We keep getting asked by small machine builders and university labs for a compact electric push rod, something they can order from the catalogue and bolt on where a NEMA 17 motor would go. What I want is a captive lead screw stepper actuator with an encoder built in. The rod goes in and out 32 mm and doesn't turn. It has to push or pull 230 N at up to 8 mm/s, and do quick moves at 25 mm/s with at least 100 N. Full steps of 0.02 mm or finer, and no more than 0.15 mm of lost motion when new. If someone lifts an 11 kg guided load with it and the power goes, the load shouldn't run down.

It must fit the standard face: 42 mm square, four M3 holes on a 31 mm square with 4 mm of thread for the customer's screws, and a 22 +0/-0.05 mm pilot, 2 mm high. Whatever is in front has to pass through a 22 mm hole. The tip gets an M3 male thread. With the rod in, stay within 50 mm in front of the face and 65 mm behind it; the cable entry may stand up to 12 mm proud on one side. Keep it under 450 g without cables. Customers drive it from 24 V at 2.5 A a phase, and I'd like no more than 9 W of winding heat when cold. The encoder gives 1,000 lines and an index on 5 V. It works indoors, dry, up to 35 °C, moving about a fifth of the time. Customers guide their own loads, and they do tug on cables.

Reckon on 5,000 a year. It's a middle-priced product: cost matters, but it can't feel cheap. We have the usual motor-maker's plant, with winding, presses, machining, grinding, moulding, finishing and board assembly, plus outside foundries, toolmakers, gear cutters, sheet metal and wire shops, and the catalogue houses.

---

**Where the screw goes when the rod comes in**

The hard part is length. The obvious layout is a standard motor with a screw on its shaft and a nut running in a tube ahead of it. That tube needs about 15 mm of nut, 32 mm of stroke and 5 mm of guide, and with a 7 mm stud the front is 59 mm long. I have 50. So I put the nut inside a hollow rotor and let the screw slide back through the motor. The front is then 41.5 mm with the rod in, and the screw's tail needs a housing behind the motor, where the encoder has to live anyway. The body ends 59 mm behind the face.

The lead comes next. A 6.35 mm trapezoidal screw with a 2 mm lead works at a mean radius of 2.83 mm and a lead angle of 6.4°. With poor grease (friction 0.15) the rated thrust asks 230 N x 2.83 mm x tan(6.4° + 8.8°) = 0.18 N m, and friction in the guide brings it to about 0.19. A 4 mm lead would ask 0.26 before the guide, and at its 12.7° lead angle, with slippery grease (0.08), an 11 kg load would turn the rotor with 0.04 N m, which the motor's detent torque may not hold. A 1 mm lead needs 1,500 rpm for 25 mm/s, where a 24 V drive has little torque left. With 2 mm, a 1.8° step is 0.01 mm, 10 mm/s is 300 rpm and 25 mm/s is 750 rpm.

I estimate 0.3 N m running at 300 rpm from a 22 mm stack, which is half as much again as the need. A much shorter stack would eat that margin. Each pole carries 28 turns of 0.5 mm wire, 0.7 ohm a phase, so both phases lose 2 x 2.5² x 0.7 = 8.8 W cold. That is dense, 12.7 A/mm², and it rises to about 11 W hot. On a metal bracket of 3 K/W in 40 °C air the case should reach about 75 °C, so the plugs and the motor cable are rated for 105 °C. A case that hot burns a hand, so the host must halve the current at rest: moving a fifth of the time, the coils then lose 0.2 x 11 + 0.8 x 2.75 = 4.4 W, and the case should stay near 53 °C, or 48 in the brief's 35 °C air.

The heat at full current also chooses the nut. Acetal would run close to its limit inside the rotor, so the nut is a PPS bearing compound, moulded into the brass rotor sleeve. Two rings in grooves take its thrust and four lugs its torque. The screw is 303 stainless, polished after threading because burrs would cut the plastic. One turn of thread bears on 12.4 mm². With the rod right out only about 5.6 turns are still engaged, so 230 N gives 3.3 MPa there, against 2.8 with the nut full. At 25 mm/s the thread slides at 0.22 m/s. I therefore rate 150 N at that speed and a quarter duty, which is 0.48 MPa m/s at the worst place. The compound's limit at the rotor's heat has still to come from its supplier.

**Stopping the rod from turning**

The nut's torque has to be held somewhere along the rod. A square head on the screw could slide in a square bore, but that means shaping more than 32 mm of bore deep in the nose. I give the plunger four ribs instead, and hold them in a guide only 5 mm long at the tip. The plunger is brass bar drawn to that section, 6.3 mm over the ribs, so nobody mills ribs on 5,000 rods. The guide is acetal, moulded into the aluminium nose and broached after it has shrunk, with 0.05 mm of play a side. At 0.19 N m the ribs press on it with about 4 MPa.

Behind the guide, a 1 mm ledge in the nose meets the screw's head and is the front stop. The rear stop is the floor of the rear housing. Neither stop turns against the screw, so backing off takes less torque than running on.

**Thrust, and 0.06 mm of air**

Two 10 x 22 x 6 bearings carry the rotor. I allow a quarter of their 1.27 kN static rating, 320 N along the axis; the rated thrust with about 25 N of preload is 255 N. A push runs through the rear bearing into the rear bell and along four M3 x 35 tie screws to the face. A pull runs through the front bearing, a wave washer and a shim ring into the nose. The nose has an M18 x 0.75 thread, so screwing it in sets the end play. A collar locks it, 21 mm across so that it passes the customer's hole.

The torque depends on a small air gap: a 26 mm bore and a 25.88 mm rotor leave 0.06 mm. The stator stack is honed, the rotor is ground on its sleeve, and both bells centre by spigots in the stator's own bore. Spigots and bearing pockets are held to ±0.007 mm and within 0.02 mm of each other. At the worst about 0.01 mm of gap remains, and these are the costliest tolerances in the product.

At 5,000 a year the two bells and the rear housing are A380 die castings, with lathe work only where fits need it. The stator and rotor sheets are 0.5 mm electrical steel, pegged together in the die. One rotor sheet serves both cores: its teeth stand a quarter pitch off the key, so turning one core over gives the half-pitch offset. Sleeve, nose, collar and encoder hub are turned.

**An encoder with a screw through it**

A magnetic chip on the axis would be simple, but the screw passes there. I use a 1,000-line reflective disc on a hub, with the reader 0.8 mm away under a ring-shaped board. The screw is greased, so the hub carries a snout through the board and 3.5 mm into a closed well in the housing. No cable crosses a moving joint. Motor and encoder cables enter a moulded cover on top, whose rib presses the jackets into a toothed saddle. The cores drop through notches to keyed plugs.

**Putting it together**

The stator is wound and its ends are wrapped on four pins, which a ring board joins to the motor socket. Shim, washer, stator, rotor and rear bell go onto the front bell and are tied. The plunger is bonded and pinned into the screw, and the nose is slid on. The screw is run into the nut until it is 20 mm short of home. Then the sleeve's tail is held while the nose is screwed in; its five and a half turns draw the rod in 11 mm. The nose stops when the washer is flat, is backed off by 15° (0.03 mm) and locked. Encoder, saddle, plugs, housing and cover follow. For service, four cover screws reach the cables and two more the encoder. The nose setting stays a factory job.

**Against the brief**

- Stroke: met, 32 mm with 32.5 between stops. The rod can rock by about 0.9° either way but can't turn.
- 230 N at 8 mm/s, and 100 N at 25 mm/s: to be tested. I rate 230 N to 10 mm/s and 150 N at 25, moving a quarter of the time, but the motor torque is an estimate. The M3 stud's 2.3 mm neck sees 230 / 4.15 = 55 MPa.
- Step: met, 0.01 mm. Lost motion: not shown yet. At nominal sizes it is about 0.10 mm when new (0.06 in the thread, 0.03 end play, 0.01 from the guide), which leaves 0.05 mm for the tolerances of all three; these have to be set and summed. Wear is to be tested, and the encoder sits on the rotor, so it doesn't see this play.
- 11 kg without power: missed. With the slipperiest grease (0.08), 108 N x 2.83 mm x tan(1.7°) = 0.009 N m is left for the motor's detent torque to hold. Detent may not catch a rotor that is already turning, so a dry drag ring must hold it with 0.02 N m, twice that torque. The need at 230 N then rises to 0.21 N m, which leaves the motor about two fifths in hand.
- Face, pilot, 22 mm hole and M3 tip: met. Thread for the customer's screws: met at nominal sizes with 5.0 mm. It falls to 4.2 when a tie screw is 0.5 mm over length, as its standard allows, and the stack is half a sheet short. That leaves 0.2 mm for errors in the two bells' lengths, and their drawings must keep within it. With the heads on the rear bell's flat back that would be 3.4 mm, so the bell has cast seats under them, 0.8 mm high. A short screw in a long stack still has 2.4 mm of thread in the front bell, where 800 N on a stop asks for 200 N a screw on top of its tightening; strip tests must set that torque.
- Space: met, 41.5 mm in front, 59 behind and 9.2 proud at the cable cover.
- Mass: met by estimate. I budgeted 350 g and the pieces add up to nearer 380.
- Winding heat: to be tested. It works out at 8.8 W cold, and 3 % more resistance would take it past 9 W. Temperature at 35 °C and cable tugs: to be tested.
- Encoder: met, 1,000 lines and index on 5 V. A long cable needs a line driver, so one sits on the back of the board, of a type good to 125 °C because the case can reach 75.
- Volume: the dies and moulds suit 5,000 a year, but a pilot run must show that honing, grinding and the ±0.007 mm fits keep pace. Price: not costed; that needs quotes before release. Whether it feels cheap is for the first samples to tell.

Some weak spots stay open. With friction near 0.14 a stall reaches about 400 N, and a run onto a stop at full current 600 N, the loads I designed for; with the slipperiest grease they come to about 530 and 800 N. The drag ring will only lower these. All are over my bearing allowance, so the customer's instructions limit homing to 0.9 A and 2 mm/s, where I reckon on about 290 N or less, 315 with the preload. That is barely inside the 320 N and rests on the estimated motor torque, so the force on a stop must be measured at that current before release, and the limit lowered if it asks for it. A stall or a mistaken run onto a stop at working current is still far over the allowance. Before release, stronger bearings, perhaps angular-contact ones, must be found for it, and the nose and housing worked out for 800 N. The nose is a plain bush and won't take side loads. Apart from the bearings' shields and the hub's snout nothing is sealed, which suits a dry room and little else.

Not in the model below yet:

- The drag ring. Its place, clear of the greased screw and the code disc, its spring force, its material and its wear have to be worked out. It holds up release until an 11 kg load on its way down stops when the power is cut, on the slipperiest grease.
- Stronger bearings, for a stall or a mistaken run onto a stop at working current, and whatever the nose and housing turn out to need for 800 N. These hold up release too.

design.py (build123d, millimetres) builds the pieces and their assembly, and ends with product, the parts list, where each made piece names the folder of its shop programs. Its other words: bodies: what moves as one, the first standing still; joins: how the copies of a body hold; joints: a tree, each at 0 in the pose drawn; flexible: thin and springy; stops: copies that meet at the end of a range; couples: gears, screws, belts and cables; cables: drawn only; order: each copy with the way it comes from, and how far; show: about six seconds of the product at work; stands: false if it is held, hung or bolted down; mounted: what a wall, door or bench holds; in_place: wound, tied or threaded where it sits; carries: the load of its use; yearly: how many are made in a year; spec: the ratings, loads, sizes and flows of such a product; lead: screwed in along its way; drives: what moves each axis; tools: tool points with their payload; tolerances: datums, sizes and fits that matter, by piece. Part 1 of 2:

FILE: design.py
"""Captive linear stepper actuator: NEMA 17 frame, 32 mm stroke, 2 mm lead, 2.5 A, with a 1000-line encoder.

Pieces on the centre line have it as their Z, pointing to the nose, and Y up.
A station is a place on that line, measured from the mounting face.
"""
from math import cos, radians, sin, sqrt, tan

from build123d import *


# Frame; the mounting face is NEMA 17: 42 square, four M3 on 31, pilot 22 +0/-0.05
FRAME, HOLE_SQUARE, PILOT_D, PILOT_H = 42, 31, 21.98, 2
FRONT_L, REAR_L, HOUSING_L, BELL_CORNER, BELL_ROUND, HOUSING_ROUND = 8.5, 9, 19.5, 4, 2.5, 1.2
PILOT_BAND = [-0.03, 0.02]  # the pilot's limits, from its size as drawn
EDGE = 0.3  # usual lead-in and edge break
RELIEF_D, RELIEF_DEPTH = 25, 0.2  # a groove round the pilot, so that the host's plate lies flat
STROKE, THRUST, STALL, CRASH = 32, 230, 400, 600  # mm; N rated, at pull-out, and run onto a stop at full current
TRAVEL = STROKE + 0.5  # from stop to stop: the stroke and the tolerances of what lies between them

# Threads: diameter, pitch
M2, M2_5, M3, M18 = (2, 0.4), (2.5, 0.45), (3, 0.5), (18, 0.75)
THREAD_PLAY, THREAD_SINK = 0.05, 0.15  # M18 is 6H/6g after anodising: each part is cut so far off the basic diameters; inside threads are countersunk

# Die castings
WALL, FLOOR, STOCK, CAST_ROUND, ROOT_ROUND = 1.8, 2, 0.3, 0.8, 0.5
DRAFT_OUT, DRAFT_IN, DRAFT_LONG_OUT, DRAFT_LONG_IN = 1.5, 3, 0.8, 2
CAVITY_ROUND, SPIGOT_D, SPIGOT_H, SHOULDER_D, POCKET_FLOOR = 3, 25.98, 1, 19.6, 1.7
SEAT_BAND, SEAT_POSITION = [-0.007, 0.007], 0.02  # limits of the spigots and bearing pockets, which centre the rotor in its air gap
NICHE_D, PIT_D, PIT_DEPTH = 3.8, 2.5, 0.5  # room for the winding's terminals, and for the last sheet's pegs
MOUNT_SINK_D = 3.6
TIE_HOLE_D, TIE_L, TIE_SEAT_D, TIE_SEAT_H = 3.4, 35, 5.8, 0.8  # raised seats keep an overlong tie screw out of the host's 4 mm of thread
NOTCH_W, NOTCH_FLOOR, NOTCH_ROUND, HOUSING_NOTCH_W, NOTCH_L = 13.2, 16, 1, 13.7, 13.5  # the leads' way up into the cover
LIP_L, LIP_W, LIP_H, LIP_AT, LIP_PLAY = 4, 1.6, 1.5, 9.6, 0.12  # these centre the housing
BOARD_POST_X, BOARD_POST_D, BOARD_POST_H, BOARD_TAP = 15.5, 4.4, 7.6, 5.5  # these hold the reader 0.8 off the disc
HOUSING_POST, HOUSING_POST_D, HOUSING_POST_H = (16, 8.5), 5, 6
PILLAR_D, PILLAR_HOLE_D, HEAD_SEAT_D, HEAD_SEAT_H = 5.6, 2.9, 5.3, 1.5
HOUSING_FLOOR, PAD_H = 2.5, 0.5  # the rear stop, which bears the stall thrust
WELL_D, WELL_L, WELL_WALL, WELL_DRAFT = 10, 5, 1.5, 4  # a closed well round it catches the screw's grease
RIB_W, RIB_DOWN, RIB_PAST = 4.2, 16.8, 2.8  # ribs for the cover's screws

# Stator
SHEET, STATOR_SHEETS, STACK_CORNER, STACK_ROUND, DIE_ROLL = 0.5, 44, 6.5, 4, 0.1
BORE_D, POLES, POLE_TEETH, POLE_W = 26, 8, 6, 4.2
SHOE_TIP, SHOE_ROOT, YOKE, SLOT_ROUND, SLOT_MOUTH = 14, 15, 18.5, 1.5, 1.3  # a shoe thickens toward its pole, as its teeth's flux adds up
TOOTH_GAP, TOOTH_DEPTH = 1, 0.65
PEG_D, PEG_H, PEG_GRIP, STATOR_PEG_AT, ROTOR_PEG_R = 1.5, 0.25, 0.02, (11.8, 18.2), 8.5  # half-sheared pegs interlock the sheets in the die
LINER, LINER_PLAY, LINER_MOUTH, FORMER_H, FORMER_WALL, MOULD_DRAFT = 0.6, 0.05, 1.6, 4.5, 0.8, 0.6
TERMINAL_AT, TERMINAL_D, TERMINAL_L, TERMINAL_GRIP, BOSS_D, BOSS_H = (17.2, 10.4), 1, 5.5, 0.01, 2.8, 2.8  # the winder wraps a phase's ends on two pins
WIRE_D, TURNS, END_TURNS_H, NEEDLE_WAY, COIL_SLACK = 0.5, 28, 3, 1.2, 0.12  # turns a pole: 0.7 ohm a phase
RING_T, RING_HOLE_D, RING_FLAT, RING_EAR_D, RING_PAD_HOLE, TAB_W, TAB_TOP = 1, 28.2, 18.4, 3, 1.3, 12.5, 21

# Rotor
ROTOR_D, ROTOR_TEETH, CORE_SHEETS, CORE_GRIP = 25.88, 50, 17, 0.02
MAGNET_D, MAGNET_T = 24.5, 2
BEARING_BORE, BEARING_D, BEARING_W, POCKET_D = 10, 22, 6, 22.01  # 6900-2Z: C0 is 1.27 kN, so 320 N along the axis in service
INNER_RING_D, OUTER_RING_BORE, BALL_TRACK_D, SHIELD_D, SHIELD_SUNK = 13.8, 14.3, 15.3, 19.4, 0.2
JOURNAL_D, SEAT_D, SLEEVE_COLLAR_D, SLEEVE_COLLAR_L, SHOULDER_L = 10.01, 13, 14.6, 1, 0.5
KEYWAY_W, KEYWAY_FLOOR, KEYWAY_PLAY = 3.5, 5.7, 0.1  # sets the cores' teeth half a pitch apart; its play is at the floor only
SLEEVE_TAIL_D, SLEEVE_TAIL_L, SLEEVE_TAIL_FLAT, SLEEVE_BORE = 9.97, 8, 4.7, 7
NUT_D, NUT_L, KEY_W, KEY_L, GATE_FLAT = 8.4, 15, 3, 7, 6.2
ANCHOR_D, ANCHOR_W, ANCHOR_AT = 9.8, 1.5, 6  # two rings of the nut lie in grooves, and its shrinkage draws them onto the brass between
WAVE_D, WAVE_BORE, WAVE_T, WAVE_GAP, WAVE_FREE = 21.7, 18, 0.3, 0.33, 0.8
SHIM_D, SHIM_BORE, SHIM_T = 21.9, 15, 1  # DIN 988, 15 x 22 x 1: it spans from the nose's end to the bearing's outer ring

# Lead screw: 30 degree trapezoid, single start, right hand; 0.01 mm a step, 0.06 of backlash
SCREW_D, LEAD, SCREW_ROOT, NUT_BORE, NUT_ROOT, GROOVE_TIP, FLANK = 6.35, 2, 4.75, 4.95, 6.55, 0.79, 15
SCREW_RELIEF_L, SCREW_NECK_D, SCREW_END_L, CENTRE_D, NUT_MOUTH = 3, 4.6, 0.5, 1.8, 6.7
SCREW_HEAD_D, SCREW_HEAD_L, HEAD_EDGE, HEAD_BORE, HEAD_BORE_L = 7.6, 5, 0.15, 4, 4.3
CROSS_PIN_D, CROSS_PIN_L, CROSS_PIN_AT = 1.5, 6, 2  # ISO 8752; it carries the nut's torque and a pull into the plunger

# Plunger, nose and collar
RIB_SPAN, PLUNGER_CORE, PLUNGER_RIB, STUD_L, STUD_NECK_D, STUD_NECK_L = 6.3, 4, 1.2, 7, 2.3, 1.2
PLUNGER_TAIL_D, PLUNGER_TAIL_L = 3.96, 4
STOP_BORE, STOP_T = 6.7, 1  # the front stop: a ledge behind the guide, which the screw's head meets
NOSE_TIP, NOSE_D, FLANGE_FACE, FLANGE_EDGE, NOSE_ROOT_R = 34.5, 10, 11.5, 0.5, 0.4
NOSE_FLATS, NOSE_FLAT_L, FLAT_TURN, NOSE_TURN = 9.2, 5.5, 45, 57
PIN_HOLE_D, PIN_HOLE_R, PIN_HOLE_DEPTH, PIN_SINK_D, PIN_TURN = 1.6, 7, 3, 2, 23
GUIDE_D, LUG_HEAD_D, LUG_AT = 8.2, 2.6, 2.6
LUG_D = 1.8  # the lugs are countersunk, so the guide's shrinkage draws them tight
GUIDE_L, GUIDE_PLAY, NOSE_BORE, NOSE_RECESS_D, NOSE_RECESS_L = 5, 0.05, 8, 14, 7
FLARE, FLARE_L = 0.5, 1  # the guide's back widens so much a side, and catches the ribs within 10 degrees
COLLAR_D, COLLAR_L = 21, 8

# Encoder
HUB_D, HUB_BORE, HUB_L, HUB_NOSE_D, HUB_NOSE_L, SET_SCREW_AT = 15.5, 10, 8.3, 13, 3.5, 5.4
HUB_FLANGE_D, HUB_FLANGE_T, HUB_PILOT_D, HUB_PILOT_L, HUB_BORE_L = 19, 1, 11.97, 1.1, 8.3
SNOUT_D, SNOUT_IN = 8.6, 3.5  # the hub shrouds the greased screw through the board and so far into the well
DISC_D, DISC_BORE, DISC_T, TRACK_R, READER, READER_TURN = 25.4, 12, 0.5, 11, (4, 3.4, 1), -60
BOARD_D, BOARD_BORE, BOARD_T, BOARD_TOP, EAR_W, EAR_END, BOARD_HOLE_D = 29, 9.4, 1.6, 13.5, 8, 18.2, 2.2
DRIVER, DRIVER_SPAN, DRIVER_PITCH, DRIVER_AT = (9.9, 3.9, 1.75), 6, 1.27, -9.8  # SO-16; it sends A, B and Z down the cable as pairs

# Sockets and plugs (width, depth, height), all for 105 C: Molex Mini-SPOX, 4 poles of 3 A; Molex Pico-Clasp, 8 poles
SPOX_SOCKET, SPOX_PLUG, SPOX_PITCH, SPOX_AT, SPOX_OFFSET = (12.4, 4.9, 5.9), (11.2, 3.7, 6.5), 2.5, 19.5, 0.65
SPOX_PIN, SPOX_TAIL, SPOX_HOLE, SPOX_FLOOR = 0.7, 3.4, 0.85, 1.6
PICO_SOCKET, PICO_PLUG, PICO_PITCH, PICO_MOUTH, PICO_DEPTH, CONTACT_GRIP = (10, 5.35, 3.4), (8.8, 5.5, 2.3), 1, 13.2, 3.8, 0.04

# Cable cover
COVER_L, COVER_W, COVER_H, COVER_SIDE_H, COVER_TOP_W, COVER_ROUND, COVER_FRONT = 31.5, 22.4, 9.2, 5.7, 17.6, 0.8, -27
COVER_SCREW_X, COVER_SCREWS, RECESS_W, COVER_SEAT, COVER_SCREW_L = 8.8, (-35, -51.3), 5.8, 5.5, 8
COVER_WALL, COVER_THIN, COVER_DRAFT, COVER_HOLE_D, COVER_BOSS_D = 1.6, 1.2, 1, 2.3, 4.8
CABLE_D, CABLE_X, CABLE_Z, CABLE_PLAY = 5.2, 2.9, 3.3, 0.05
MOTOR_END, ENCODER_END = (CABLE_X, 64, -5.5), (-CABLE_X, 68, 16)  # across, up, station
FIT_PITCH, FIT_BODY_L, FIT_SILO_L = 3, 7.5, 6.5  # Molex Micro-Fit 3.0 on the cables' far ends

# Cord grip: the cover's rib presses each jacket into a round seat of the saddle, between two teeth; lengths run back from the front wall
GRIP_AT, GRIP_T, GRIP, JACKET_L = 2.9, 1.3, 0.7, 9
SADDLE_W, SADDLE_L, SADDLE_PLAY, SADDLE_TEETH, SADDLE_TOOTH = 12.6, 7.7, 0.08, (1.7, 4.6), (0.8, 0.35)
WING_W, WING_FROM, WING_TO, TONGUE_W, TONGUE_H = 18, 1.75, 5.35, 13.4, 1  # wings bridge the rear bell's notch, and a tongue drops into it

# Stations
STACK_L, CORE_L = STATOR_SHEETS * SHEET, CORE_SHEETS * SHEET
STACK_FRONT = -FRONT_L
STACK_BACK = STACK_FRONT - STACK_L
MIDDLE = (STACK_FRONT + STACK_BACK) / 2
MOTOR_BACK = STACK_BACK - REAR_L
BACK = MOTOR_BACK - HOUSING_L
CORE_FRONT, CORE_BACK = MIDDLE + MAGNET_T / 2 + CORE_L, MIDDLE - MAGNET_T / 2 - CORE_L
SLEEVE_FRONT = CORE_FRONT + SHOULDER_L + BEARING_W
REAR_BEARING = CORE_BACK - SLEEVE_COLLAR_L - SHOULDER_L - BEARING_W  # its back face
NOSE_BACK = SLEEVE_FRONT + WAVE_GAP + SHIM_T
HUB_FRONT = REAR_BEARING
SLEEVE_BACK = HUB_FRONT - SLEEVE_TAIL_L
RING_FRONT, BOARD_FRONT = STACK_BACK - FORMER_H, MOTOR_BACK - BOARD_POST_H
SCREW_FRONT = NOSE_TIP - GUIDE_L - STOP_T - TRAVEL
SCREW_BACK = BACK + HOUSING_FLOOR + PAD_H
SNOUT_END = SCREW_BACK + WELL_L - SNOUT_IN - HUB_FRONT  # along the hub
SCREW_L, NOSE_L, PLUNGER_L = SCREW_FRONT - SCREW_BACK, NOSE_TIP - NOSE_BACK, NOSE_TIP - SCREW_FRONT
NUT_FRONT = CORE_FRONT - SLEEVE_FRONT  # along the sleeve
KEY_AT = NUT_FRONT - NUT_L / 2
ROTOR_TURN = 180  # the set screw points down
CROSS_HOLE_TURN = NOSE_TURN - ROTOR_TURN  # from the start of the screw's thread

QUARTERS = ((1, 1), (-1, 1), (-1, -1), (1, -1))
TIE_HOLES = [(x * HOLE_SQUARE / 2, y * HOLE_SQUARE / 2) for x, y in QUARTERS]
BOARD_POSTS = [(side * BOARD_POST_X, 0) for side in (1, -1)]
HOUSING_POSTS = [(side * HOUSING_POST[0], side * HOUSING_POST[1]) for side in (1, -1)]
POLE_ANGLES = [k * 360 / POLES for k in range(POLES)]
TOOTH_PITCH = 360 / ROTOR_TEETH
SPOX_PINS = [(k - 1.5) * SPOX_PITCH for k in range(4)]
TERMINALS, STATOR_PEGS = ([(i * x, j * y) for i, j in QUARTERS] for x, y in (TERMINAL_AT, STATOR_PEG_AT))
UP = (Align.CENTER, Align.CENTER, Align.MIN)
DOWN = (Align.CENTER, Align.CENTER, Align.MAX)


def slope(angle):
    return tan(radians(angle))


def polar(r, angle):
    return r * cos(radians(angle)), r * sin(radians(angle))


def turned(x, y, angle):
    c, s = polar(1, angle)
    return x * c - y * s, x * s + y * c


def frame_corners(width, corner):
    return [turned(width / 2, side * (width / 2 - corner), 90 * k) for k in range(4) for side in (-1, 1)]


def frame_outline(z, width, corner, radius):
    """A square with chamfered, rounded corners."""
    with BuildSketch(Plane.XY.offset(z)) as outline:
        Polygon(*frame_corners(width, corner), align=None)
        fillet(outline.vertices(), radius)
    return outline.sketch


def octagon(z, flat, radius):
    return frame_outline(z, 2 * flat, flat * (1 - slope(22.5)), radius)


def half_section(*points):
    """(radius, z) points, to be revolved about Z."""
    with BuildSketch(Plane.XZ) as section:
        Polygon(*points, align=None)
    return section.sketch


def tapered_pin(d, length, draft):
    """Section of a post or cored hole that is d across at z = 0 and widens over length (signed)."""
    return half_section((0, 0), (d / 2, 0), (d / 2 + abs(length) * slope(draft), length), (0, length))


def drilled(d, depth, drill_d, drill_depth):
    """Section of a blind hole going down from z = 0: d (a thread's outside) to depth, then the drill and its point."""
    point = drill_depth + drill_d / 2 / slope(59)
    step = [(d / 2, -depth), (drill_d / 2, -depth)] if d > drill_d else []
    return half_section((0, 0), (d / 2, 0), *step, (drill_d / 2, -drill_depth), (0, -point))


def cross_hole(z, turn=0):
    """For the pin that joins plunger and lead screw."""
    with BuildPart() as hole:
        with Locations(Pos(0, 0, z) * Rot(0, 0, turn) * Rot(0, 90, 0)):
            Cylinder(CROSS_PIN_D / 2, 2 * SCREW_HEAD_D)
    return hole.part


def solid_of(section):
    with BuildPart() as round_body:
        revolve(section, Axis.Z)
    return round_body.part


def roots(builder, z, centres, d):
    """The circles in which posts of about that diameter stand on the face at z."""
    return [edge for edge in builder.edges().filter_by(GeomType.CIRCLE)
            if edge.radius < d / 2 + 1 and any((edge.arc_center - Vector(x, y, z)).length < 0.01 for x, y in centres)]


# ---------------------------------------------------------------- housing

def niches(floor, mouth):
    """Bays in a bell's wall for the insulator's terminal bosses."""
    with BuildPart() as bays:
        with Locations(*[(x, y, floor) for x, y in TERMINALS]):
            add(solid_of(tapered_pin(NICHE_D, mouth - floor, DRAFT_IN)))
        fillet(roots(bays, floor, TERMINALS, NICHE_D), ROOT_ROUND)
    return bays.part


def front_casting():
    """The front bell as it leaves the die."""
    mouth, tip, seat = -FRONT_L - STOCK, -FRONT_L - SPIGOT_H - STOCK, -POCKET_FLOOR - STOCK
    hub, pilot = SPIGOT_D / 2 + STOCK, PILOT_D / 2 + STOCK
    pocket, thread = POCKET_D / 2 - STOCK, (M18[0] - M18[1]) / 2 - STOCK
    with BuildPart() as bell:
        extrude(frame_outline(mouth, FRAME, BELL_CORNER, BELL_ROUND), FRONT_L + 2 * STOCK, taper=DRAFT_OUT)
        chamfer(bell.faces().sort_by(Axis.Z)[-1].edges(), STOCK + EDGE)
        extrude(octagon(mouth, FRAME / 2 - WALL, CAVITY_ROUND), -FLOOR - mouth, taper=DRAFT_IN, mode=Mode.SUBTRACT)
        revolve(half_section((0, tip), (hub, tip), (hub + (-FLOOR - tip) * slope(DRAFT_IN), -FLOOR), (0, -FLOOR)), Axis.Z)
        fillet(bell.edges().filter_by_position(Axis.Z, -FLOOR - 0.01, -FLOOR + 0.01), CAST_ROUND)
        add(niches(-FLOOR, mouth), mode=Mode.SUBTRACT)
        revolve(half_section((0, STOCK), (pilot + PILOT_H * slope(DRAFT_IN), STOCK), (pilot, PILOT_H + STOCK), (0, PILOT_H + STOCK)), Axis.Z)
        fillet(roots(bell, STOCK, [(0, 0)], PILOT_D), ROOT_ROUND)
        # cored bore
        revolve(half_section((0, tip), (pocket, tip), (pocket - (seat - tip) * slope(DRAFT_IN), seat), (thread, seat),
                             (thread - (PILOT_H + STOCK - seat) * slope(DRAFT_IN), PILOT_H + STOCK), (0, PILOT_H + STOCK)), Axis.Z, mode=Mode.SUBTRACT)
    return bell.part


def spigot_cut(face):
    """What the lathe takes off a bell's inner side; face is where the stack lies, and the spigot stands toward +Z from it."""
    r, tip = SPIGOT_D / 2, face + SPIGOT_H
    return [(FRAME, face), (r, face), (r, tip - EDGE), (r - EDGE, tip), (POCKET_D / 2 + EDGE, tip), (POCKET_D / 2, tip - EDGE)]


def make_front_bell():
    r, thread = PILOT_D / 2, M18[0] / 2
    inner = [(x, -z) for x, z in spigot_cut(FRONT_L)]
    with BuildPart() as bell:
        add(front_casting())
        # stack face, spigot, bearing pocket, thread for the nose, pilot, relief and mounting face
        revolve(half_section(*inner, (POCKET_D / 2, -POCKET_FLOOR), (thread, -POCKET_FLOOR), (thread, PILOT_H - THREAD_SINK), (thread + THREAD_SINK, PILOT_H),
                             (r - EDGE, PILOT_H), (r, PILOT_H - EDGE), (r, -RELIEF_DEPTH), (RELIEF_D / 2, -RELIEF_DEPTH), (RELIEF_D / 2, 0),
                             (FRAME, 0), (FRAME, 2 * PILOT_H), (0, 2 * PILOT_H), (0, -2 * FRONT_L), (FRAME, -2 * FRONT_L)), Axis.Z, mode=Mode.SUBTRACT)
        # tapped through: the host's screws from the front, the tie screws from the back
        with Locations(*TIE_HOLES):
            CounterSinkHole(M3[0] / 2, MOUNT_SINK_D / 2, counter_sink_angle=90)
    return bell.part


def notch(z, floor, width=NOTCH_W):
    with BuildSketch(Plane.XY.offset(z)) as way:
        with Locations((0, floor)):
            RectangleRounded(width, FRAME / 4, NOTCH_ROUND, align=(Align.CENTER, Align.MIN))
    return way.sketch


def rear_casting():
    """The rear bell as it leaves the die; z = 0 is where the stack lies."""
    tip, floor, seat = SPIGOT_H + STOCK, FLOOR - REAR_L, REAR_BEARING - STACK_BACK + STOCK
    hub, pocket = SPIGOT_D / 2 + STOCK, POCKET_D / 2 - STOCK
    with BuildPart() as bell:
        extrude(frame_outline(STOCK, FRAME, BELL_CORNER, BELL_ROUND), -REAR_L - STOCK, taper=DRAFT_OUT)
        chamfer(bell.faces().sort_by(Axis.Z)[0].edges(), EDGE)
        extrude(octagon(STOCK, FRAME / 2 - WALL, CAVITY_ROUND), floor - STOCK, taper=DRAFT_IN, mode=Mode.SUBTRACT)
        revolve(half_section((0, tip), (hub, tip), (hub + (tip - floor) * slope(DRAFT_IN), floor), (0, floor)), Axis.Z)
        fillet(bell.edges().filter_by_position(Axis.Z, floor - 0.01, floor + 0.01), CAST_ROUND)
        add(niches(floor, STOCK), mode=Mode.SUBTRACT)
        with Locations(*[(x, y, -PIT_DEPTH) for x, y in STATOR_PEGS]):
            add(solid_of(tapered_pin(PIT_D, PIT_DEPTH + STOCK, 3 * DRAFT_IN)), mode=Mode.SUBTRACT)
        # cored pocket and bore, tie holes, notch for the socket
        revolve(half_section((0, tip), (pocket, tip), (pocket - (tip - seat) * slope(DRAFT_IN), seat), (SHOULDER_D / 2, seat),
                             (SHOULDER_D / 2 - (seat + REAR_L) * slope(DRAFT_IN), -REAR_L), (0, -REAR_L)), Axis.Z, mode=Mode.SUBTRACT)
        with Locations(*[(x, y, -REAR_L - TIE_SEAT_H) for x, y in TIE_HOLES]):
            add(solid_of(tapered_pin(TIE_SEAT_D, TIE_SEAT_H, DRAFT_LONG_IN)))
            add(solid_of(tapered_pin(TIE_HOLE_D - 0.1, TIE_SEAT_H + REAR_L + STOCK, DRAFT_LONG_IN)), mode=Mode.SUBTRACT)
        extrude(notch(-REAR_L, NOTCH_FLOOR), REAR_L + STOCK, taper=-DRAFT_LONG_IN, mode=Mode.SUBTRACT)
        # lips that centre the housing
        with BuildSketch(Plane.XY.offset(-REAR_L)):
            with PolarLocations(FRAME / 2 - WALL - LIP_PLAY - LIP_W / 2, 4), Locations((0, LIP_AT), (0, -LIP_AT)):
                Rectangle(LIP_W, LIP_L)
        extrude(amount=-LIP_H, taper=2 * DRAFT_IN)
        # posts for the encoder board and the housing
        with Locations(*[(x, y, -REAR_L - BOARD_POST_H) for x, y in BOARD_POSTS]):
            add(solid_of(tapered_pin(BOARD_POST_D, BOARD_POST_H, DRAFT_LONG_IN)))
        fillet(roots(bell, -REAR_L, BOARD_POSTS, BOARD_POST_D), ROOT_ROUND)
        with Locations(*[(x, y, -REAR_L - HOUSING_POST_H) for x, y in HOUSING_POSTS]):
            add(solid_of(tapered_pin(HOUSING_POST_D, HOUSING_POST_H, DRAFT_LONG_IN)))
    return bell.part


def cover_holes(z):
    return [Location((side * COVER_SCREW_X, FRAME / 2, z), (-90, 0, 0)) for side in (1, -1)]


def make_rear_bell():
    seat = REAR_BEARING - STACK_BACK
    with BuildPart() as bell:
        add(rear_casting())
        # stack face, spigot and bearing pocket
        revolve(half_section(*spigot_cut(0), (POCKET_D / 2, seat), (0, seat), (0, REAR_L), (FRAME, REAR_L)), Axis.Z, mode=Mode.SUBTRACT)
        with Locations(*[Location((x, y, -REAR_L - BOARD_POST_H), (180, 0, 0)) for x, y in BOARD_POSTS]):
            add(solid_of(drilled(M2[0], BOARD_TAP, M2[0] - M2[1], BOARD_TAP + 3 * M2[1])), mode=Mode.SUBTRACT)
        with Locations(*HOUSING_POSTS):
            Hole(M2_5[0] / 2)
        with Locations(*cover_holes(COVER_SCREWS[0] - STACK_BACK)):
            Cylinder(M2[0] / 2, FRAME / 2 - RIB_DOWN, align=DOWN, mode=Mode.SUBTRACT)
    return bell.part


def housing_casting():
    """The rear housing as it leaves the die; z = 0 is its mouth."""
    floor, pillar_tip = HOUSING_FLOOR - HOUSING_L, -HOUSING_POST_H
    rib_tip = COVER_SCREWS[1] - MOTOR_BACK + RIB_PAST
    well, rim, lean = WELL_D / 2, floor + PAD_H + WELL_L, WELL_L * slope(WELL_DRAFT)
    inner_corner = BELL_CORNER - 2 * WALL * (1 - sqrt(0.5))
    with BuildPart() as room:
        extrude(frame_outline(0, FRAME - 2 * WALL, inner_corner, BELL_ROUND), floor, taper=DRAFT_LONG_IN)
        # pillars for its own screws, and ribs for the cover's
        with BuildSketch(Plane.XY.offset(pillar_tip)):
            with Locations(*[(x + x / abs(x) * PILLAR_D / 2, y) for x, y in HOUSING_POSTS]):
                SlotCenterToCenter(PILLAR_D, PILLAR_D)
        extrude(amount=floor - pillar_tip, taper=-DRAFT_LONG_IN, mode=Mode.SUBTRACT)
        with BuildSketch(Plane.XY.offset(rib_tip)):
            with Locations((COVER_SCREW_X, RIB_DOWN), (-COVER_SCREW_X, RIB_DOWN)):
                RectangleRounded(RIB_W, RIB_W, CAST_ROUND, align=(Align.CENTER, Align.MIN))
        extrude(amount=floor - rib_tip, taper=-DRAFT_LONG_IN, mode=Mode.SUBTRACT)
        fillet(room.faces().sort_by(Axis.Z)[0].edges(), ROOT_ROUND)
        # the well for the lead screw's tail, whose floor is the rear stop
        revolve(half_section((0, floor), (well + WELL_WALL + lean, floor), (well + WELL_WALL, rim), (well + EDGE, rim), (well, rim - EDGE),
                             (well - lean, floor + PAD_H), (0, floor + PAD_H)), Axis.Z, mode=Mode.SUBTRACT)
        fillet(roots(room, floor, [(0, 0)], WELL_D + 2 * WELL_WALL) + roots(room, floor + PAD_H, [(0, 0)], WELL_D), ROOT_ROUND)
    with BuildPart() as housing:
        extrude(frame_outline(0, FRAME, BELL_CORNER, HOUSING_ROUND), -HOUSING_L, taper=DRAFT_LONG_OUT)
        chamfer(housing.faces().filter_by(Plane.XY).edges(), EDGE)
        add(room.part, mode=Mode.SUBTRACT)
        extrude(notch(0, NOTCH_FLOOR, HOUSING_NOTCH_W), -NOTCH_L, taper=DRAFT_IN, mode=Mode.SUBTRACT)
        with Locations(*[(x, y, HEAD_SEAT_H - HOUSING_L) for x, y in HOUSING_POSTS]):
            add(solid_of(tapered_pin(PILLAR_HOLE_D, HOUSING_L - HEAD_SEAT_H + pillar_tip, DRAFT_LONG_IN)), mode=Mode.SUBTRACT)
            add(solid_of(tapered_pin(HEAD_SEAT_D, -HEAD_SEAT_H, 2 * DRAFT_IN)), mode=Mode.SUBTRACT)
    return housing.part


def make_rear_housing():
    with BuildPart() as housing:
        add(housing_casting())
        with Locations(*cover_holes(COVER_SCREWS[1] - MOTOR_BACK)):
            Cylinder(M2[0] / 2, FRAME / 2 - RIB_DOWN + 1, align=DOWN, mode=Mode.SUBTRACT)
    return housing.part


COVER_HOLES = [(side * COVER_SCREW_X, COVER_FRONT - station) for station in COVER_SCREWS for side in (1, -1)]


def cover_block(inset):
    """The cover's outside, or the room so far inside it. Z is up, and Y runs back from the front wall."""
    side, top = COVER_W / 2 - COVER_SIDE_H * slope(COVER_DRAFT), COVER_TOP_W / 2
    foot = top + (side - top) * 2 * COVER_H / (COVER_H - COVER_SIDE_H)  # the chamfers, carried on below the rim
    back = COVER_L - COVER_W / 2  # the back edge has the sides' chamfer
    across = (-foot, -COVER_H), (foot, -COVER_H), (top, COVER_H), (-top, COVER_H)
    along = (-COVER_L, -COVER_H), (back + foot, -COVER_H), (back + 2 * top - foot, 3 * COVER_H), (-COVER_L, 3 * COVER_H)
    with BuildPart() as block:
        with BuildSketch():
            with Locations((0, COVER_L / 2)):
                RectangleRounded(COVER_W - 2 * inset, COVER_L - 2 * inset, 0.4 if not inset else 0.8)
        extrude(amount=COVER_H + 1, taper=COVER_DRAFT)
        for plane, corners in ((Plane.XZ, across), (Plane.YZ, along)):
            with BuildSketch(plane) as outline:
                Polygon(*corners, align=None)
                if inset:
                    offset(amount=-inset, kind=Kind.INTERSECTION)
                fillet(outline.vertices(), COVER_ROUND)
            extrude(amount=2 * COVER_L, both=True, mode=Mode.INTERSECT)
    return block.part


def recesses(z, width):
    with BuildSketch(Plane.XY.offset(z)) as slots:
        with Locations(*[(x + x / abs(x) * width / 2, y) for x, y in COVER_HOLES]):
            SlotCenterToCenter(width, width)
    return slots.sketch


def cable_ways(y, lift):
    """Both cables' sections, so far above their place."""
    with BuildSketch(Plane.XZ.offset(-y)) as ways:
        with Locations((CABLE_X, CABLE_Z + lift), (-CABLE_X, CABLE_Z + lift)):
            Circle(CABLE_D / 2 + CABLE_PLAY)
    return ways.sketch


def cover_hollow():
    """The room under the cover, with the screws' holes and the cables' arches."""
    under = COVER_SEAT - COVER_WALL
    with BuildPart() as room:
        add(cover_block(COVER_WALL))
        extrude(recesses(under, RECESS_W + 2 * COVER_THIN), COVER_H, taper=-COVER_DRAFT, mode=Mode.SUBTRACT)
        extrude(recesses(0, COVER_BOSS_D), under, taper=-COVER_DRAFT, mode=Mode.SUBTRACT)
        extrude(cable_ways(-1, 0), -1 - JACKET_L - 2)
        # the rib that grips the jackets and holds the saddle down, and the saddle's way through the front wall
        with BuildSketch(Plane.XY.offset(CABLE_Z)):
            with Locations((0, GRIP_AT)):
                Rectangle(COVER_W, GRIP_T, align=(Align.CENTER, Align.MIN))
        extrude(amount=COVER_H, taper=-MOULD_DRAFT, mode=Mode.SUBTRACT)
        extrude(cable_ways(GRIP_AT - 0.2, -GRIP), -GRIP_T - 0.4)
        with BuildSketch():
            Rectangle(SADDLE_W + 2 * SADDLE_PLAY, 2 * GRIP_AT)
        extrude(amount=CABLE_Z, taper=COVER_DRAFT)
        with Locations(*[(x, y, COVER_SEAT) for x, y in COVER_HOLES]):
            add(solid_of(tapered_pin(COVER_HOLE_D, -COVER_SEAT, MOULD_DRAFT)))
    return room.part


def make_cable_cover():
    with BuildPart() as cover:
        add(cover_block(0))
        extrude(recesses(COVER_SEAT, RECESS_W), COVER_H, taper=-COVER_DRAFT, mode=Mode.SUBTRACT)
        add(cover_hollow(), mode=Mode.SUBTRACT)
    return cover.part


def make_cable_saddle():
    """The cord grip's lower jaw, in the cover's coordinates. It closes the cover's front wall under the cables, and keeps them off the stack's edge."""
    tongue = COVER_FRONT - STACK_BACK + SADDLE_PLAY
    with BuildPart() as seats:
        extrude(cable_ways(-1, 0), -SADDLE_L - 2)
        with BuildSketch():
            with Locations(*[(0, y) for y in SADDLE_TEETH]):
                Rectangle(WING_W, SADDLE_TOOTH[0], align=(Align.CENTER, Align.MIN))
        extrude(amount=CABLE_Z, mode=Mode.SUBTRACT)
        extrude(cable_ways(-1, SADDLE_TOOTH[1]), -SADDLE_L - 2)
    with BuildPart() as saddle:
        with BuildSketch():
            Rectangle(SADDLE_W, SADDLE_L, align=(Align.CENTER, Align.MIN))
            with Locations((0, WING_FROM)):
                RectangleRounded(WING_W, WING_TO - WING_FROM, 0.5, align=(Align.CENTER, Align.MIN))
        extrude(amount=CABLE_Z, taper=COVER_DRAFT)
        with BuildSketch():
            with Locations((0, tongue)):
                Rectangle(TONGUE_W, WING_TO - tongue, align=(Align.CENTER, Align.MIN))
        extrude(amount=-TONGUE_H, taper=5 * COVER_DRAFT)
        add(seats.part, mode=Mode.SUBTRACT)
    return saddle.part


# ---------------------------------------------------------------- stator

STATOR_GAPS = [pole + (k - POLE_TEETH / 2 + 1) * TOOTH_PITCH for pole in POLE_ANGLES for k in range(POLE_TEETH - 1)]
ROTOR_GAPS = [(k + 0.25) * TOOTH_PITCH for k in range(ROTOR_TEETH)]  # a quarter pitch off the key: a core turned over is offset by half
ROTOR_PEGS = [polar(ROTOR_PEG_R, 45 + 90 * k) for k in range(4)]
HALF_POLE = 180 / POLES
SLOT_SIDE = [turned(x, -POLE_W / 2, HALF_POLE) for x in (SHOE_ROOT, YOKE)]  # the pole's flank in the slot on +X
SLOT_CORNER = YOKE / cos(radians(HALF_POLE))


def slots(inset):
    """The winding slots, or the room so far inside them."""
    with BuildSketch() as slot:
        Polygon((SHOE_TIP, 0), *[(x, -y) for x, y in SLOT_SIDE], (SLOT_CORNER, 0), *SLOT_SIDE[::-1], align=None)
        if inset:
            offset(amount=-inset, kind=Kind.INTERSECTION)
        fillet(slot.vertices().sort_by(Axis.X)[-1], SLOT_ROUND - inset)
    with BuildSketch() as ring:
        with PolarLocations(0, POLES, HALF_POLE):
            add(slot.sketch)
    return ring.sketch


def make_stator_sheet():
    with BuildPart() as sheet:
        with BuildSketch():
            add(frame_outline(0, FRAME, STACK_CORNER, STACK_ROUND))
            add(slots(0), mode=Mode.SUBTRACT)
            Circle(BORE_D / 2, mode=Mode.SUBTRACT)
            with PolarLocations(SHOE_TIP, POLES, HALF_POLE):
                Rectangle(4, SLOT_MOUTH, mode=Mode.SUBTRACT)
            with Locations(*[Location(polar(BORE_D / 2, angle), angle) for angle in STATOR_GAPS]):
                Rectangle(2 * TOOTH_DEPTH, TOOTH_GAP, mode=Mode.SUBTRACT)
            with Locations(*TIE_HOLES):
                Circle(TIE_HOLE_D / 2, mode=Mode.SUBTRACT)
        extrude(amount=SHEET)
        chamfer(sheet.faces().sort_by(Axis.Z)[-1].outer_wire().edges(), DIE_ROLL)
        with Locations(*STATOR_PEGS):
            Cylinder((PEG_D + PEG_GRIP) / 2, PEG_H, align=DOWN)
        with Locations(*[(x, y, SHEET) for x, y in STATOR_PEGS]):
            Cylinder(PEG_D / 2, PEG_H, align=DOWN, mode=Mode.SUBTRACT)
    return sheet.part


LINER_L = STACK_L / 2 - 0.1
LINED = LINER_PLAY + LINER
FORMER_OUT, FORMER_IN = YOKE - LINED + FORMER_WALL, SHOE_TIP - FORMER_WALL / 4


def ears(width):
    """Four lobes that reach out to the terminal pins."""
    with BuildSketch() as lobes:
        with Locations(*[Location(place, 45 + 90 * k) for k, place in enumerate(TERMINALS)]), Locations((-width / 4, 0)):
            SlotCenterToCenter(width / 2, width)
    return lobes.sketch


def insulator_windows():
    """The slots' free room and the channels over the poles: what the mould's core fills."""
    flange, rise = FORMER_IN + FORMER_WALL, FORMER_H - FORMER_WALL
    with BuildPart() as windows:
        extrude(octagon(FORMER_WALL, YOKE - LINED, SLOT_ROUND - LINED), rise, taper=-MOULD_DRAFT)
        with Locations((0, 0, FORMER_WALL)):
            Cone(flange, flange - rise * slope(MOULD_DRAFT), rise, align=UP, mode=Mode.SUBTRACT)
        with BuildSketch(Plane.XY.offset(FORMER_WALL)):
            add(slots(LINED))
        extrude(amount=-LINER_L - FORMER_WALL, taper=MOULD_DRAFT)
        # the winding needle's way
        with BuildSketch(Plane.XY.offset(-LINER_L)):
            with PolarLocations(SHOE_TIP + LINER, POLES, HALF_POLE):
                Rectangle(3, LINER_MOUTH)
        extrude(amount=LINER_L + FORMER_H, taper=-MOULD_DRAFT)
    return windows.part


def make_insulator():
    """z = 0 lies on the end of the stack; the liners go down into its slots. Only the rear one gets its terminal pins."""
    with BuildPart() as insulator:
        extrude(octagon(0, FORMER_OUT, SLOT_ROUND - LINED + FORMER_WALL), FORMER_H, taper=MOULD_DRAFT)
        Cone(FORMER_IN, FORMER_IN + FORMER_H * slope(MOULD_DRAFT), FORMER_H, align=UP, mode=Mode.SUBTRACT)
        extrude(slots(LINER_PLAY), -LINER_L, taper=MOULD_DRAFT)
        # bosses for the pins; over each the wall is open, for the wire and the needle that wraps it
        extrude(ears(BOSS_D), BOSS_H, taper=MOULD_DRAFT)
        with BuildSketch(Plane.XY.offset(BOSS_H)):
            with Locations(*[Location(place, 45 + 90 * k) for k, place in enumerate(TERMINALS)]):
                Rectangle(1.5 * BOSS_D, BOSS_D + 1)
        extrude(amount=FORMER_H, taper=-MOULD_DRAFT, mode=Mode.SUBTRACT)
        with Locations(*[(x, y, FORMER_WALL) for x, y in TERMINALS]):
            Cylinder((TERMINAL_D - TERMINAL_GRIP) / 2, BOSS_H, align=UP, mode=Mode.SUBTRACT)
        add(insulator_windows(), mode=Mode.SUBTRACT)
    return insulator.part


COIL_HALF = STACK_L / 2 + FORMER_WALL + END_TURNS_H


def make_coil():
    """The winding of the pole on +X."""
    lined, back = LINED + COIL_SLACK, NEEDLE_WAY / 2 / sin(radians(HALF_POLE))
    wide = (YOKE - lined - back) * slope(HALF_POLE)
    with BuildPart() as iron:
        with BuildSketch():
            Circle(FRAME)
            add(slots(lined), mode=Mode.SUBTRACT)
        extrude(amount=COIL_HALF - END_TURNS_H, both=True)
    with BuildPart() as coil:
        with BuildSketch():
            Polygon((back, 0), (YOKE - lined, -wide), (YOKE - lined, wide), align=None)
            Circle(FORMER_IN + FORMER_WALL + COIL_SLACK, mode=Mode.SUBTRACT)
        extrude(amount=COIL_HALF, both=True)
        with BuildSketch(Plane.YZ):
            RectangleRounded(2 * wide + 0.2, 2 * COIL_HALF, END_TURNS_H + 1)
        extrude(amount=YOKE, mode=Mode.INTERSECT)
        add(iron.part, mode=Mode.SUBTRACT)
    return coil.part


def ring_outline():
    with BuildSketch() as ring:
        add(octagon(0, RING_FLAT, CAVITY_ROUND))
        with Locations((0, TAB_TOP)):
            RectangleRounded(TAB_W, 5, 0.8, align=(Align.CENTER, Align.MAX))
        add(ears(RING_EAR_D))
        Circle(RING_HOLE_D / 2, mode=Mode.SUBTRACT)
    return ring.sketch


def make_connection_board():
    with BuildPart() as board:
        extrude(ring_outline(), RING_T)
        with Locations(*TERMINALS):
            Hole(RING_PAD_HOLE / 2)
        with Locations(*[(x, SPOX_AT) for x in SPOX_PINS]):
            Hole(SPOX_HOLE / 2)
    return board.part


# ---------------------------------------------------------------- rotor

def make_rotor_sheet():
    """The pegs mark a core's face: they point away from the magnet."""
    with BuildPart() as sheet:
        with BuildSketch():
            Circle(ROTOR_D / 2)
            with Locations(*[Location(polar(ROTOR_D / 2, angle), angle) for angle in ROTOR_GAPS]):
                Rectangle(2 * TOOTH_DEPTH, TOOTH_GAP, mode=Mode.SUBTRACT)
            Circle((SEAT_D - CORE_GRIP) / 2, mode=Mode.SUBTRACT)
            with Locations((0, KEYWAY_FLOOR + KEYWAY_PLAY)):
                Rectangle(KEYWAY_W, KEYWAY_W, align=(Align.CENTER, Align.MIN))
        extrude(amount=SHEET)
        with Locations(*[(x, y, SHEET) for x, y in ROTOR_PEGS]):
            Cylinder((PEG_D + PEG_GRIP) / 2, PEG_H, align=UP)
        with Locations(*ROTOR_PEGS):
            Cylinder(PEG_D / 2, PEG_H, align=UP, mode=Mode.SUBTRACT)
    return sheet.part


def sleeve_outside():
    """(radius, z) from the front end back: journal, core seat, collar, shoulder, journal, hub seat."""
    journal, seat, collar, tail = JOURNAL_D / 2, SEAT_D / 2, SLEEVE_COLLAR_D / 2, SLEEVE_TAIL_D / 2
    cores, bearing, hub, end = (s - SLEEVE_FRONT for s in (CORE_BACK, REAR_BEARING + BEARING_W, HUB_FRONT, SLEEVE_BACK))
    return [(journal - EDGE, 0), (journal, -EDGE), (journal, -BEARING_W), (seat - EDGE, -BEARING_W), (seat, -BEARING_W - EDGE), (seat, cores),
            (collar, cores), (collar, cores - SLEEVE_COLLAR_L), (seat, cores - SLEEVE_COLLAR_L), (seat, bearing), (journal, bearing),
            (journal, hub), (tail, hub - EDGE), (tail, end + EDGE), (tail - EDGE, end)]


def key_slots():
    with BuildPart() as slots:
        for plane in (Plane.XZ, Plane.YZ):
            with BuildSketch(plane):
                with Locations((0, KEY_AT)):
                    SlotOverall(KEY_L, KEY_W, rotation=90)
            extrude(amount=SEAT_D, both=True)
    return slots.part


ANCHORS = [KEY_AT + side * ANCHOR_AT for side in (1, -1)]


def anchor_rings():
    with BuildPart() as rings:
        with Locations(*[(0, 0, z) for z in ANCHORS]):
            Cylinder(ANCHOR_D / 2, ANCHOR_W)
    return rings.part


def keyway():
    with BuildPart() as way:
        with Locations((0, KEYWAY_FLOOR, 0)):
            Box(KEYWAY_W, SEAT_D, SLEEVE_FRONT - SLEEVE_BACK, align=(Align.CENTER, Align.MIN, Align.MAX))
    return way.part


def make_rotor_sleeve():
    end, step = SLEEVE_BACK - SLEEVE_FRONT, NUT_FRONT - NUT_L
    with BuildPart() as sleeve:
        revolve(half_section(*sleeve_outside(), (SLEEVE_BORE / 2, end), (SLEEVE_BORE / 2, step), (NUT_D / 2, step), (NUT_D / 2, -EDGE),
                             (NUT_D / 2 + EDGE / 2, 0)), Axis.Z)
        # grooves take the nut's thrust, and slots its torque
        add(anchor_rings(), mode=Mode.SUBTRACT)
        add(key_slots(), mode=Mode.SUBTRACT)
        # keyway for the cores, flat for the hub's set screw
        add(keyway(), mode=Mode.SUBTRACT)
        with Locations((0, SLEEVE_TAIL_FLAT, HUB_FRONT - SLEEVE_FRONT - SET_SCREW_AT)):
            Box(SEAT_D, SEAT_D, KEY_W, align=(Align.CENTER, Align.MIN, Align.CENTER), mode=Mode.SUBTRACT)
        # a shallow flat keeps the nut's gate scar clear of the cores
        with Locations((GATE_FLAT, 0, KEY_AT)):
            Box(SEAT_D, SEAT_D, KEY_L + 2, align=(Align.MIN, Align.CENTER, Align.CENTER), mode=Mode.SUBTRACT)
    return sleeve.part


def thread_turn(root_d, open_d):
    """One turn of the trapezoidal groove, from its root to past the other diameter; it starts on +X at z = 0."""
    root, mouth = root_d / 2, open_d / 2 + (0.1 if open_d > root_d else -0.1)
    half = GROOVE_TIP / 2 + abs(mouth - root) * slope(FLANK)
    with BuildPart() as turn:
        sweep(half_section((root, -GROOVE_TIP / 2), (mouth, -half), (mouth, half), (root, GROOVE_TIP / 2)), Edge.make_helix(LEAD, LEAD, root), is_frenet=True)
    return turn.part


def nut_moulding(bore=NUT_BORE):
    """The nut before its thread is cut, in the sleeve's coordinates: a bush, countersunk past the thread's root, whose lugs and rings fill the slots and grooves."""
    with BuildPart() as nut:
        add(key_slots())
        Cylinder(SEAT_D / 2, 4 * NUT_L, mode=Mode.INTERSECT)
        with Locations((GATE_FLAT, KEYWAY_FLOOR, 0)):
            Box(2 * SEAT_D, 2 * SEAT_D, 4 * NUT_L, align=(Align.MAX, Align.MAX, Align.CENTER), mode=Mode.INTERSECT)
        add(anchor_rings())
        with Locations((0, 0, NUT_FRONT)):
            Cylinder(NUT_D / 2, NUT_L, align=DOWN)
            Cylinder(bore / 2, NUT_L, align=DOWN, mode=Mode.SUBTRACT)
            Cone(0, NUT_MOUTH / 2, NUT_MOUTH / 2, align=DOWN, mode=Mode.SUBTRACT)
        with Locations((0, 0, NUT_FRONT - NUT_L)):
            Cone(NUT_MOUTH / 2, 0, NUT_MOUTH / 2, align=UP, mode=Mode.SUBTRACT)
    return nut.part


NUT_PHASE = (SCREW_FRONT - SLEEVE_FRONT + LEAD / 2) % LEAD  # the screw's ridge lies in the nut's groove


def make_nut():
    groove = thread_turn(NUT_ROOT, NUT_BORE)
    with BuildPart() as nut:
        add(nut_moulding())
        for k in range(int(-NUT_FRONT / LEAD), int((NUT_L - NUT_FRONT) / LEAD) + 3):
            with Locations((0, 0, NUT_PHASE - k * LEAD)):
                add(groove, mode=Mode.SUBTRACT)
    return nut.part


# ---------------------------------------------------------------- rod and nose

def screw_outside():
    """(radius, z) from the front end back: head, relief, thread, stop end."""
    r, head, neck, relief = SCREW_D / 2, SCREW_HEAD_D / 2, SCREW_NECK_D / 2, -SCREW_HEAD_L - SCREW_RELIEF_L
    return [(head - HEAD_EDGE, 0), (head, -HEAD_EDGE), (head, -SCREW_HEAD_L), (neck, -SCREW_HEAD_L), (neck, relief), (r, relief),
            (r, SCREW_END_L - SCREW_L + r - neck), (neck, SCREW_END_L - SCREW_L), (neck, EDGE - SCREW_L), (neck - EDGE, -SCREW_L)]


def make_lead_screw():
    groove, relief, bore = thread_turn(SCREW_ROOT, SCREW_D), SCREW_HEAD_L + SCREW_RELIEF_L, HEAD_BORE / 2
    with BuildPart() as screw:
        revolve(half_section((0, -relief), *screw_outside()[5:], (CENTRE_D / 2, -SCREW_L), (0, CENTRE_D / 2 / slope(30) - SCREW_L)), Axis.Z)
        for k in range(int(relief / LEAD), int(SCREW_L / LEAD) + 2):
            with Locations((0, 0, -k * LEAD)):
                add(groove, mode=Mode.SUBTRACT)
        # the head, bored for the plunger's tail
        revolve(half_section((0, -HEAD_BORE_L), (bore, -HEAD_BORE_L), (bore, -EDGE), (bore + EDGE, 0), *screw_outside()[:5], (0, -relief)), Axis.Z)
        add(cross_hole(-CROSS_PIN_AT, CROSS_HOLE_TURN), mode=Mode.SUBTRACT)
    return screw.part


def cross_section(play=0):
    with BuildSketch() as cross:
        Rectangle(2 * RIB_SPAN, PLUNGER_RIB + 2 * play)
        Rectangle(PLUNGER_RIB + 2 * play, 2 * RIB_SPAN)
        Circle(RIB_SPAN / 2 + play, mode=Mode.INTERSECT)
        Circle(PLUNGER_CORE / 2 + play)
    return cross.sketch


def plunger_stud():
    """(radius, z) of the M3 stud, from its tip to the shoulder at z = 0."""
    r, neck = M3[0] / 2, STUD_NECK_D / 2
    return [(r - 0.4, STUD_L), (r, STUD_L - 0.4), (r, STUD_NECK_L), (neck, STUD_NECK_L), (neck, 0)]


def plunger_tail():
    """(radius, z) of the end that sits in the screw's head, from its tip to the ribs."""
    r, tip = PLUNGER_TAIL_D / 2, -PLUNGER_L - PLUNGER_TAIL_L
    return [(r - EDGE, tip), (r, tip + EDGE), (r, -PLUNGER_L)]


def make_plunger():
    with BuildPart() as plunger:
        extrude(cross_section(), -PLUNGER_L)
        # the ribs' ends are chamfered, to find the guide
        revolve(half_section((RIB_SPAN / 2 - EDGE, 0), (RIB_SPAN / 2 + EDGE, -2 * EDGE), (RIB_SPAN / 2 + EDGE, 0)), Axis.Z, mode=Mode.SUBTRACT)
        revolve(half_section((0, STUD_L), *plunger_stud(), (0, 0)), Axis.Z)
        revolve(half_section((0, -PLUNGER_L - PLUNGER_TAIL_L), *plunger_tail(), (0, -PLUNGER_L)), Axis.Z)
        add(cross_hole(-PLUNGER_L - CROSS_PIN_AT), mode=Mode.SUBTRACT)
    return plunger.part


LUG_ANGLES = [90 * k for k in range(4)]
PIN_HOLES = [polar(PIN_HOLE_R, PIN_TURN + side) for side in (0, 180)]

def guide_lugs():
    neck = (NOSE_D - LUG_HEAD_D + LUG_D) / 2
    with BuildPart() as lugs:
        with Locations(*[Pos(0, 0, -LUG_AT) * Rot(0, 0, angle) * Rot(0, 90, 0) for angle in LUG_ANGLES]):
            add(solid_of(half_section((0, RIB_SPAN / 2), (LUG_D / 2, RIB_SPAN / 2), (LUG_D / 2, neck), (LUG_HEAD_D / 2 + 1, NOSE_D / 2 + 1), (0, NOSE_D / 2 + 1))))
    return lugs.part


def guide_mouth():
    """The funnel at the guide's back, which leads in the plunger's core and each of its ribs."""
    core, rib, span = (size / 2 + GUIDE_PLAY for size in (PLUNGER_CORE, PLUNGER_RIB, RIB_SPAN))
    with BuildPart() as mouth:
        for plane in (Plane.XZ, Plane.YZ):
            with BuildSketch(plane):
                Polygon((-rib - FLARE, -GUIDE_L), (rib + FLARE, -GUIDE_L), (rib, FLARE_L - GUIDE_L), (-rib, FLARE_L - GUIDE_L), align=None)
            extrude(amount=RIB_SPAN, both=True)
        with Locations((0, 0, -GUIDE_L)):
            Cone(STOP_BORE / 2, span, FLARE_L, align=UP, mode=Mode.INTERSECT)
            Cone(core + FLARE, core, FLARE_L, align=UP)
    return mouth.part


def make_nose():
    """z = 0 is the tip. The flange is threaded all along: it screws into the front bell and carries the collar."""
    r, thread, flange, recess = NOSE_D / 2, M18[0] / 2, FLANGE_FACE - NOSE_TIP, NOSE_RECESS_L - NOSE_L
    with BuildPart() as nose:
        with BuildSketch(Plane.XZ) as section:
            Polygon((GUIDE_D / 2, 0), (r - EDGE, 0), (r, -EDGE), (r, flange), (thread - FLANGE_EDGE, flange), (thread, flange - FLANGE_EDGE),
                    (thread, FLANGE_EDGE - NOSE_L), (thread - FLANGE_EDGE, -NOSE_L), (NOSE_RECESS_D / 2, -NOSE_L), (NOSE_RECESS_D / 2, recess),
                    (NOSE_BORE / 2 + EDGE, recess), (NOSE_BORE / 2, recess + EDGE), (NOSE_BORE / 2, -GUIDE_L - STOP_T),
                    (STOP_BORE / 2, -GUIDE_L - STOP_T), (STOP_BORE / 2, -GUIDE_L), (GUIDE_D / 2, -GUIDE_L), align=None)
            fillet(section.vertices().sort_by_distance((r, flange))[0], NOSE_ROOT_R)
        revolve(axis=Axis.Z)
        # spanner flats, holes that key the guide, holes for a pin spanner
        with PolarLocations((NOSE_FLATS + NOSE_D) / 2, 2, FLAT_TURN):
            Box(NOSE_D, NOSE_D, NOSE_FLAT_L, align=DOWN, mode=Mode.SUBTRACT)
        add(guide_lugs(), mode=Mode.SUBTRACT)
        with Locations(*[(x, y, flange) for x, y in PIN_HOLES]):
            add(solid_of(drilled(PIN_HOLE_D, PIN_HOLE_DEPTH, PIN_HOLE_D, PIN_HOLE_DEPTH)), mode=Mode.SUBTRACT)
            Cone(0, PIN_SINK_D / 2, PIN_SINK_D / 2, align=DOWN, mode=Mode.SUBTRACT)
    return nose.part


def make_guide():
    """Moulded into the nose's tip, where its four lugs fill the cross holes; its passage is broached to size once it has shrunk."""
    with BuildPart() as guide:
        add(guide_lugs())
        Cylinder(NOSE_D / 2, GUIDE_L, align=DOWN, mode=Mode.INTERSECT)
        Cylinder(GUIDE_D / 2, GUIDE_L, align=DOWN)
        extrude(cross_section(GUIDE_PLAY), -GUIDE_L, mode=Mode.SUBTRACT)
        add(guide_mouth(), mode=Mode.SUBTRACT)
    return guide.part


def make_collar():
    """The nose's lock ring: a collet wrench jams it on the pilot once the nose has set the bearings' end play."""
    with BuildPart() as collar:
        Cylinder(COLLAR_D / 2, COLLAR_L, align=UP)
        Hole(M18[0] / 2)
        chamfer(collar.edges().filter_by(GeomType.CIRCLE), THREAD_SINK)
    return collar.part


# ---------------------------------------------------------------- encoder

def hub_outside():
    """(radius, z) from the snout's end forward; z = 0 is the face that lies on the rear bearing's inner ring."""
    snout, pilot, flange, hub, end = SNOUT_D / 2, HUB_PILOT_D / 2, HUB_FLANGE_D / 2, HUB_D / 2, -HUB_L - HUB_PILOT_L
    return [(snout - EDGE, SNOUT_END), (snout, SNOUT_END + EDGE), (snout, end), (pilot - EDGE, end), (pilot, end + EDGE), (pilot, -HUB_L),
            (flange, -HUB_L), (flange, HUB_FLANGE_T - HUB_L), (hub, HUB_FLANGE_T - HUB_L),
            (hub, -HUB_NOSE_L - EDGE), (hub - EDGE, -HUB_NOSE_L), (HUB_NOSE_D / 2, -HUB_NOSE_L), (HUB_NOSE_D / 2, 0)]


def make_encoder_hub():
    with BuildPart() as hub:
        revolve(half_section(*hub_outside(), (HUB_BORE / 2 + EDGE, 0), (HUB_BORE / 2, -EDGE), (HUB_BORE / 2, -HUB_BORE_L),
                             (SLEEVE_BORE / 2, -HUB_BORE_L), (SLEEVE_BORE / 2, SNOUT_END)), Axis.Z)
        with Locations(Location((0, 0, -SET_SCREW_AT), (-90, 0, 0))):
            Cylinder(M2[0] / 2, HUB_D, align=UP, mode=Mode.SUBTRACT)
    return hub.part


def board_outline():
    with BuildSketch() as outline:
        Circle(BOARD_D / 2)
        RectangleRounded(2 * EAR_END, EAR_W, 2)
        fillet(outline.vertices().filter_by(lambda v: abs(Vector(v).length - BOARD_D / 2) < 0.01), 1)
        with Locations((0, BOARD_TOP)):
            Rectangle(BOARD_D, BOARD_D, align=(Align.CENTER, Align.MIN), mode=Mode.SUBTRACT)
        Circle(BOARD_BORE / 2, mode=Mode.SUBTRACT)
    return outline.sketch


def make_encoder_board():
    with BuildPart() as board:
        extrude(board_outline(), BOARD_T)
        with Locations(*BOARD_POSTS):
            Hole(BOARD_HOLE_D / 2)
    return board.part


# ---------------------------------------------------------------- bought parts

def make_ring(outside, bore, height, edge=0):
    with BuildPart() as ring:
        Cylinder(outside / 2, height, align=UP)
        Hole(bore / 2)
        if edge:
            chamfer(ring.edges().filter_by(GeomType.CIRCLE), edge)
    return ring.part


def ball_track(play):
    return half_section((INNER_RING_D / 2 - play, BEARING_W / 2 - 1 - play), (BALL_TRACK_D / 2 + play, BEARING_W / 2 - 1 - play),
                        (BALL_TRACK_D / 2 + play, BEARING_W / 2 + 1 + play), (INNER_RING_D / 2 - play, BEARING_W / 2 + 1 + play))


def make_inner_ring():
    with BuildPart() as ring:
        add(make_ring(INNER_RING_D, BEARING_BORE, BEARING_W, EDGE))
        revolve(ball_track(0), Axis.Z)
    return ring.part


def make_outer_ring():
    with BuildPart() as ring:
        add(make_ring(BEARING_D, OUTER_RING_BORE, BEARING_W, EDGE))
        revolve(ball_track(0.01), Axis.Z, mode=Mode.SUBTRACT)
        # the shields lie back from the ring's faces
        with Locations((0, 0, 0), (0, 0, BEARING_W)):
            Cylinder(SHIELD_D / 2, 2 * SHIELD_SUNK, mode=Mode.SUBTRACT)
    return ring.part


def make_wave_washer():
    """Three waves, drawn at their free height: the nose presses them nearly flat."""
    steps, rise = 18, (WAVE_FREE - WAVE_T) / 2
    with BuildPart() as washer:
        for half in (0, steps):
            for k in range(half, half + steps + 1):
                with BuildSketch(Plane.XZ.rotated((0, 0, 180 * k / steps))):
                    with Locations(((WAVE_D + WAVE_BORE) / 4, rise * cos(radians(3 * 180 * k / steps)))):
                        Rectangle((WAVE_D - WAVE_BORE) / 2, WAVE_T)
            loft()
    return washer.part


def make_pan_screw(thread, length, head_d, head_h, cross=True):
    """ISO 7045 with a cross recess, or ISO 7380 with a hexagon socket."""
    r, tip = thread[0] / 2, 0.12 * thread[0]
    with BuildPart() as screw:
        with BuildSketch(Plane.XZ):
            with BuildLine():
                rim = Polyline((0.25 * head_d, head_h), (0, head_h), (0, -length), (r - tip, -length), (r, tip - length), (r, 0), (head_d / 2, 0),
                               (head_d / 2, (0.45 if cross else 0.15) * head_h))
                RadiusArc(rim @ 1, rim @ 0, -0.4 * head_d)
            make_face()
        revolve(axis=Axis.Z)
        with BuildSketch(Plane.XY.offset(head_h)):
            if cross:
                Rectangle(0.55 * head_d, 0.14 * head_d)
                Rectangle(0.14 * head_d, 0.55 * head_d)
            else:
                RegularPolygon(0.6 * r, 6, major_radius=False)
        extrude(amount=-0.65 * head_h, mode=Mode.SUBTRACT)
    return screw.part
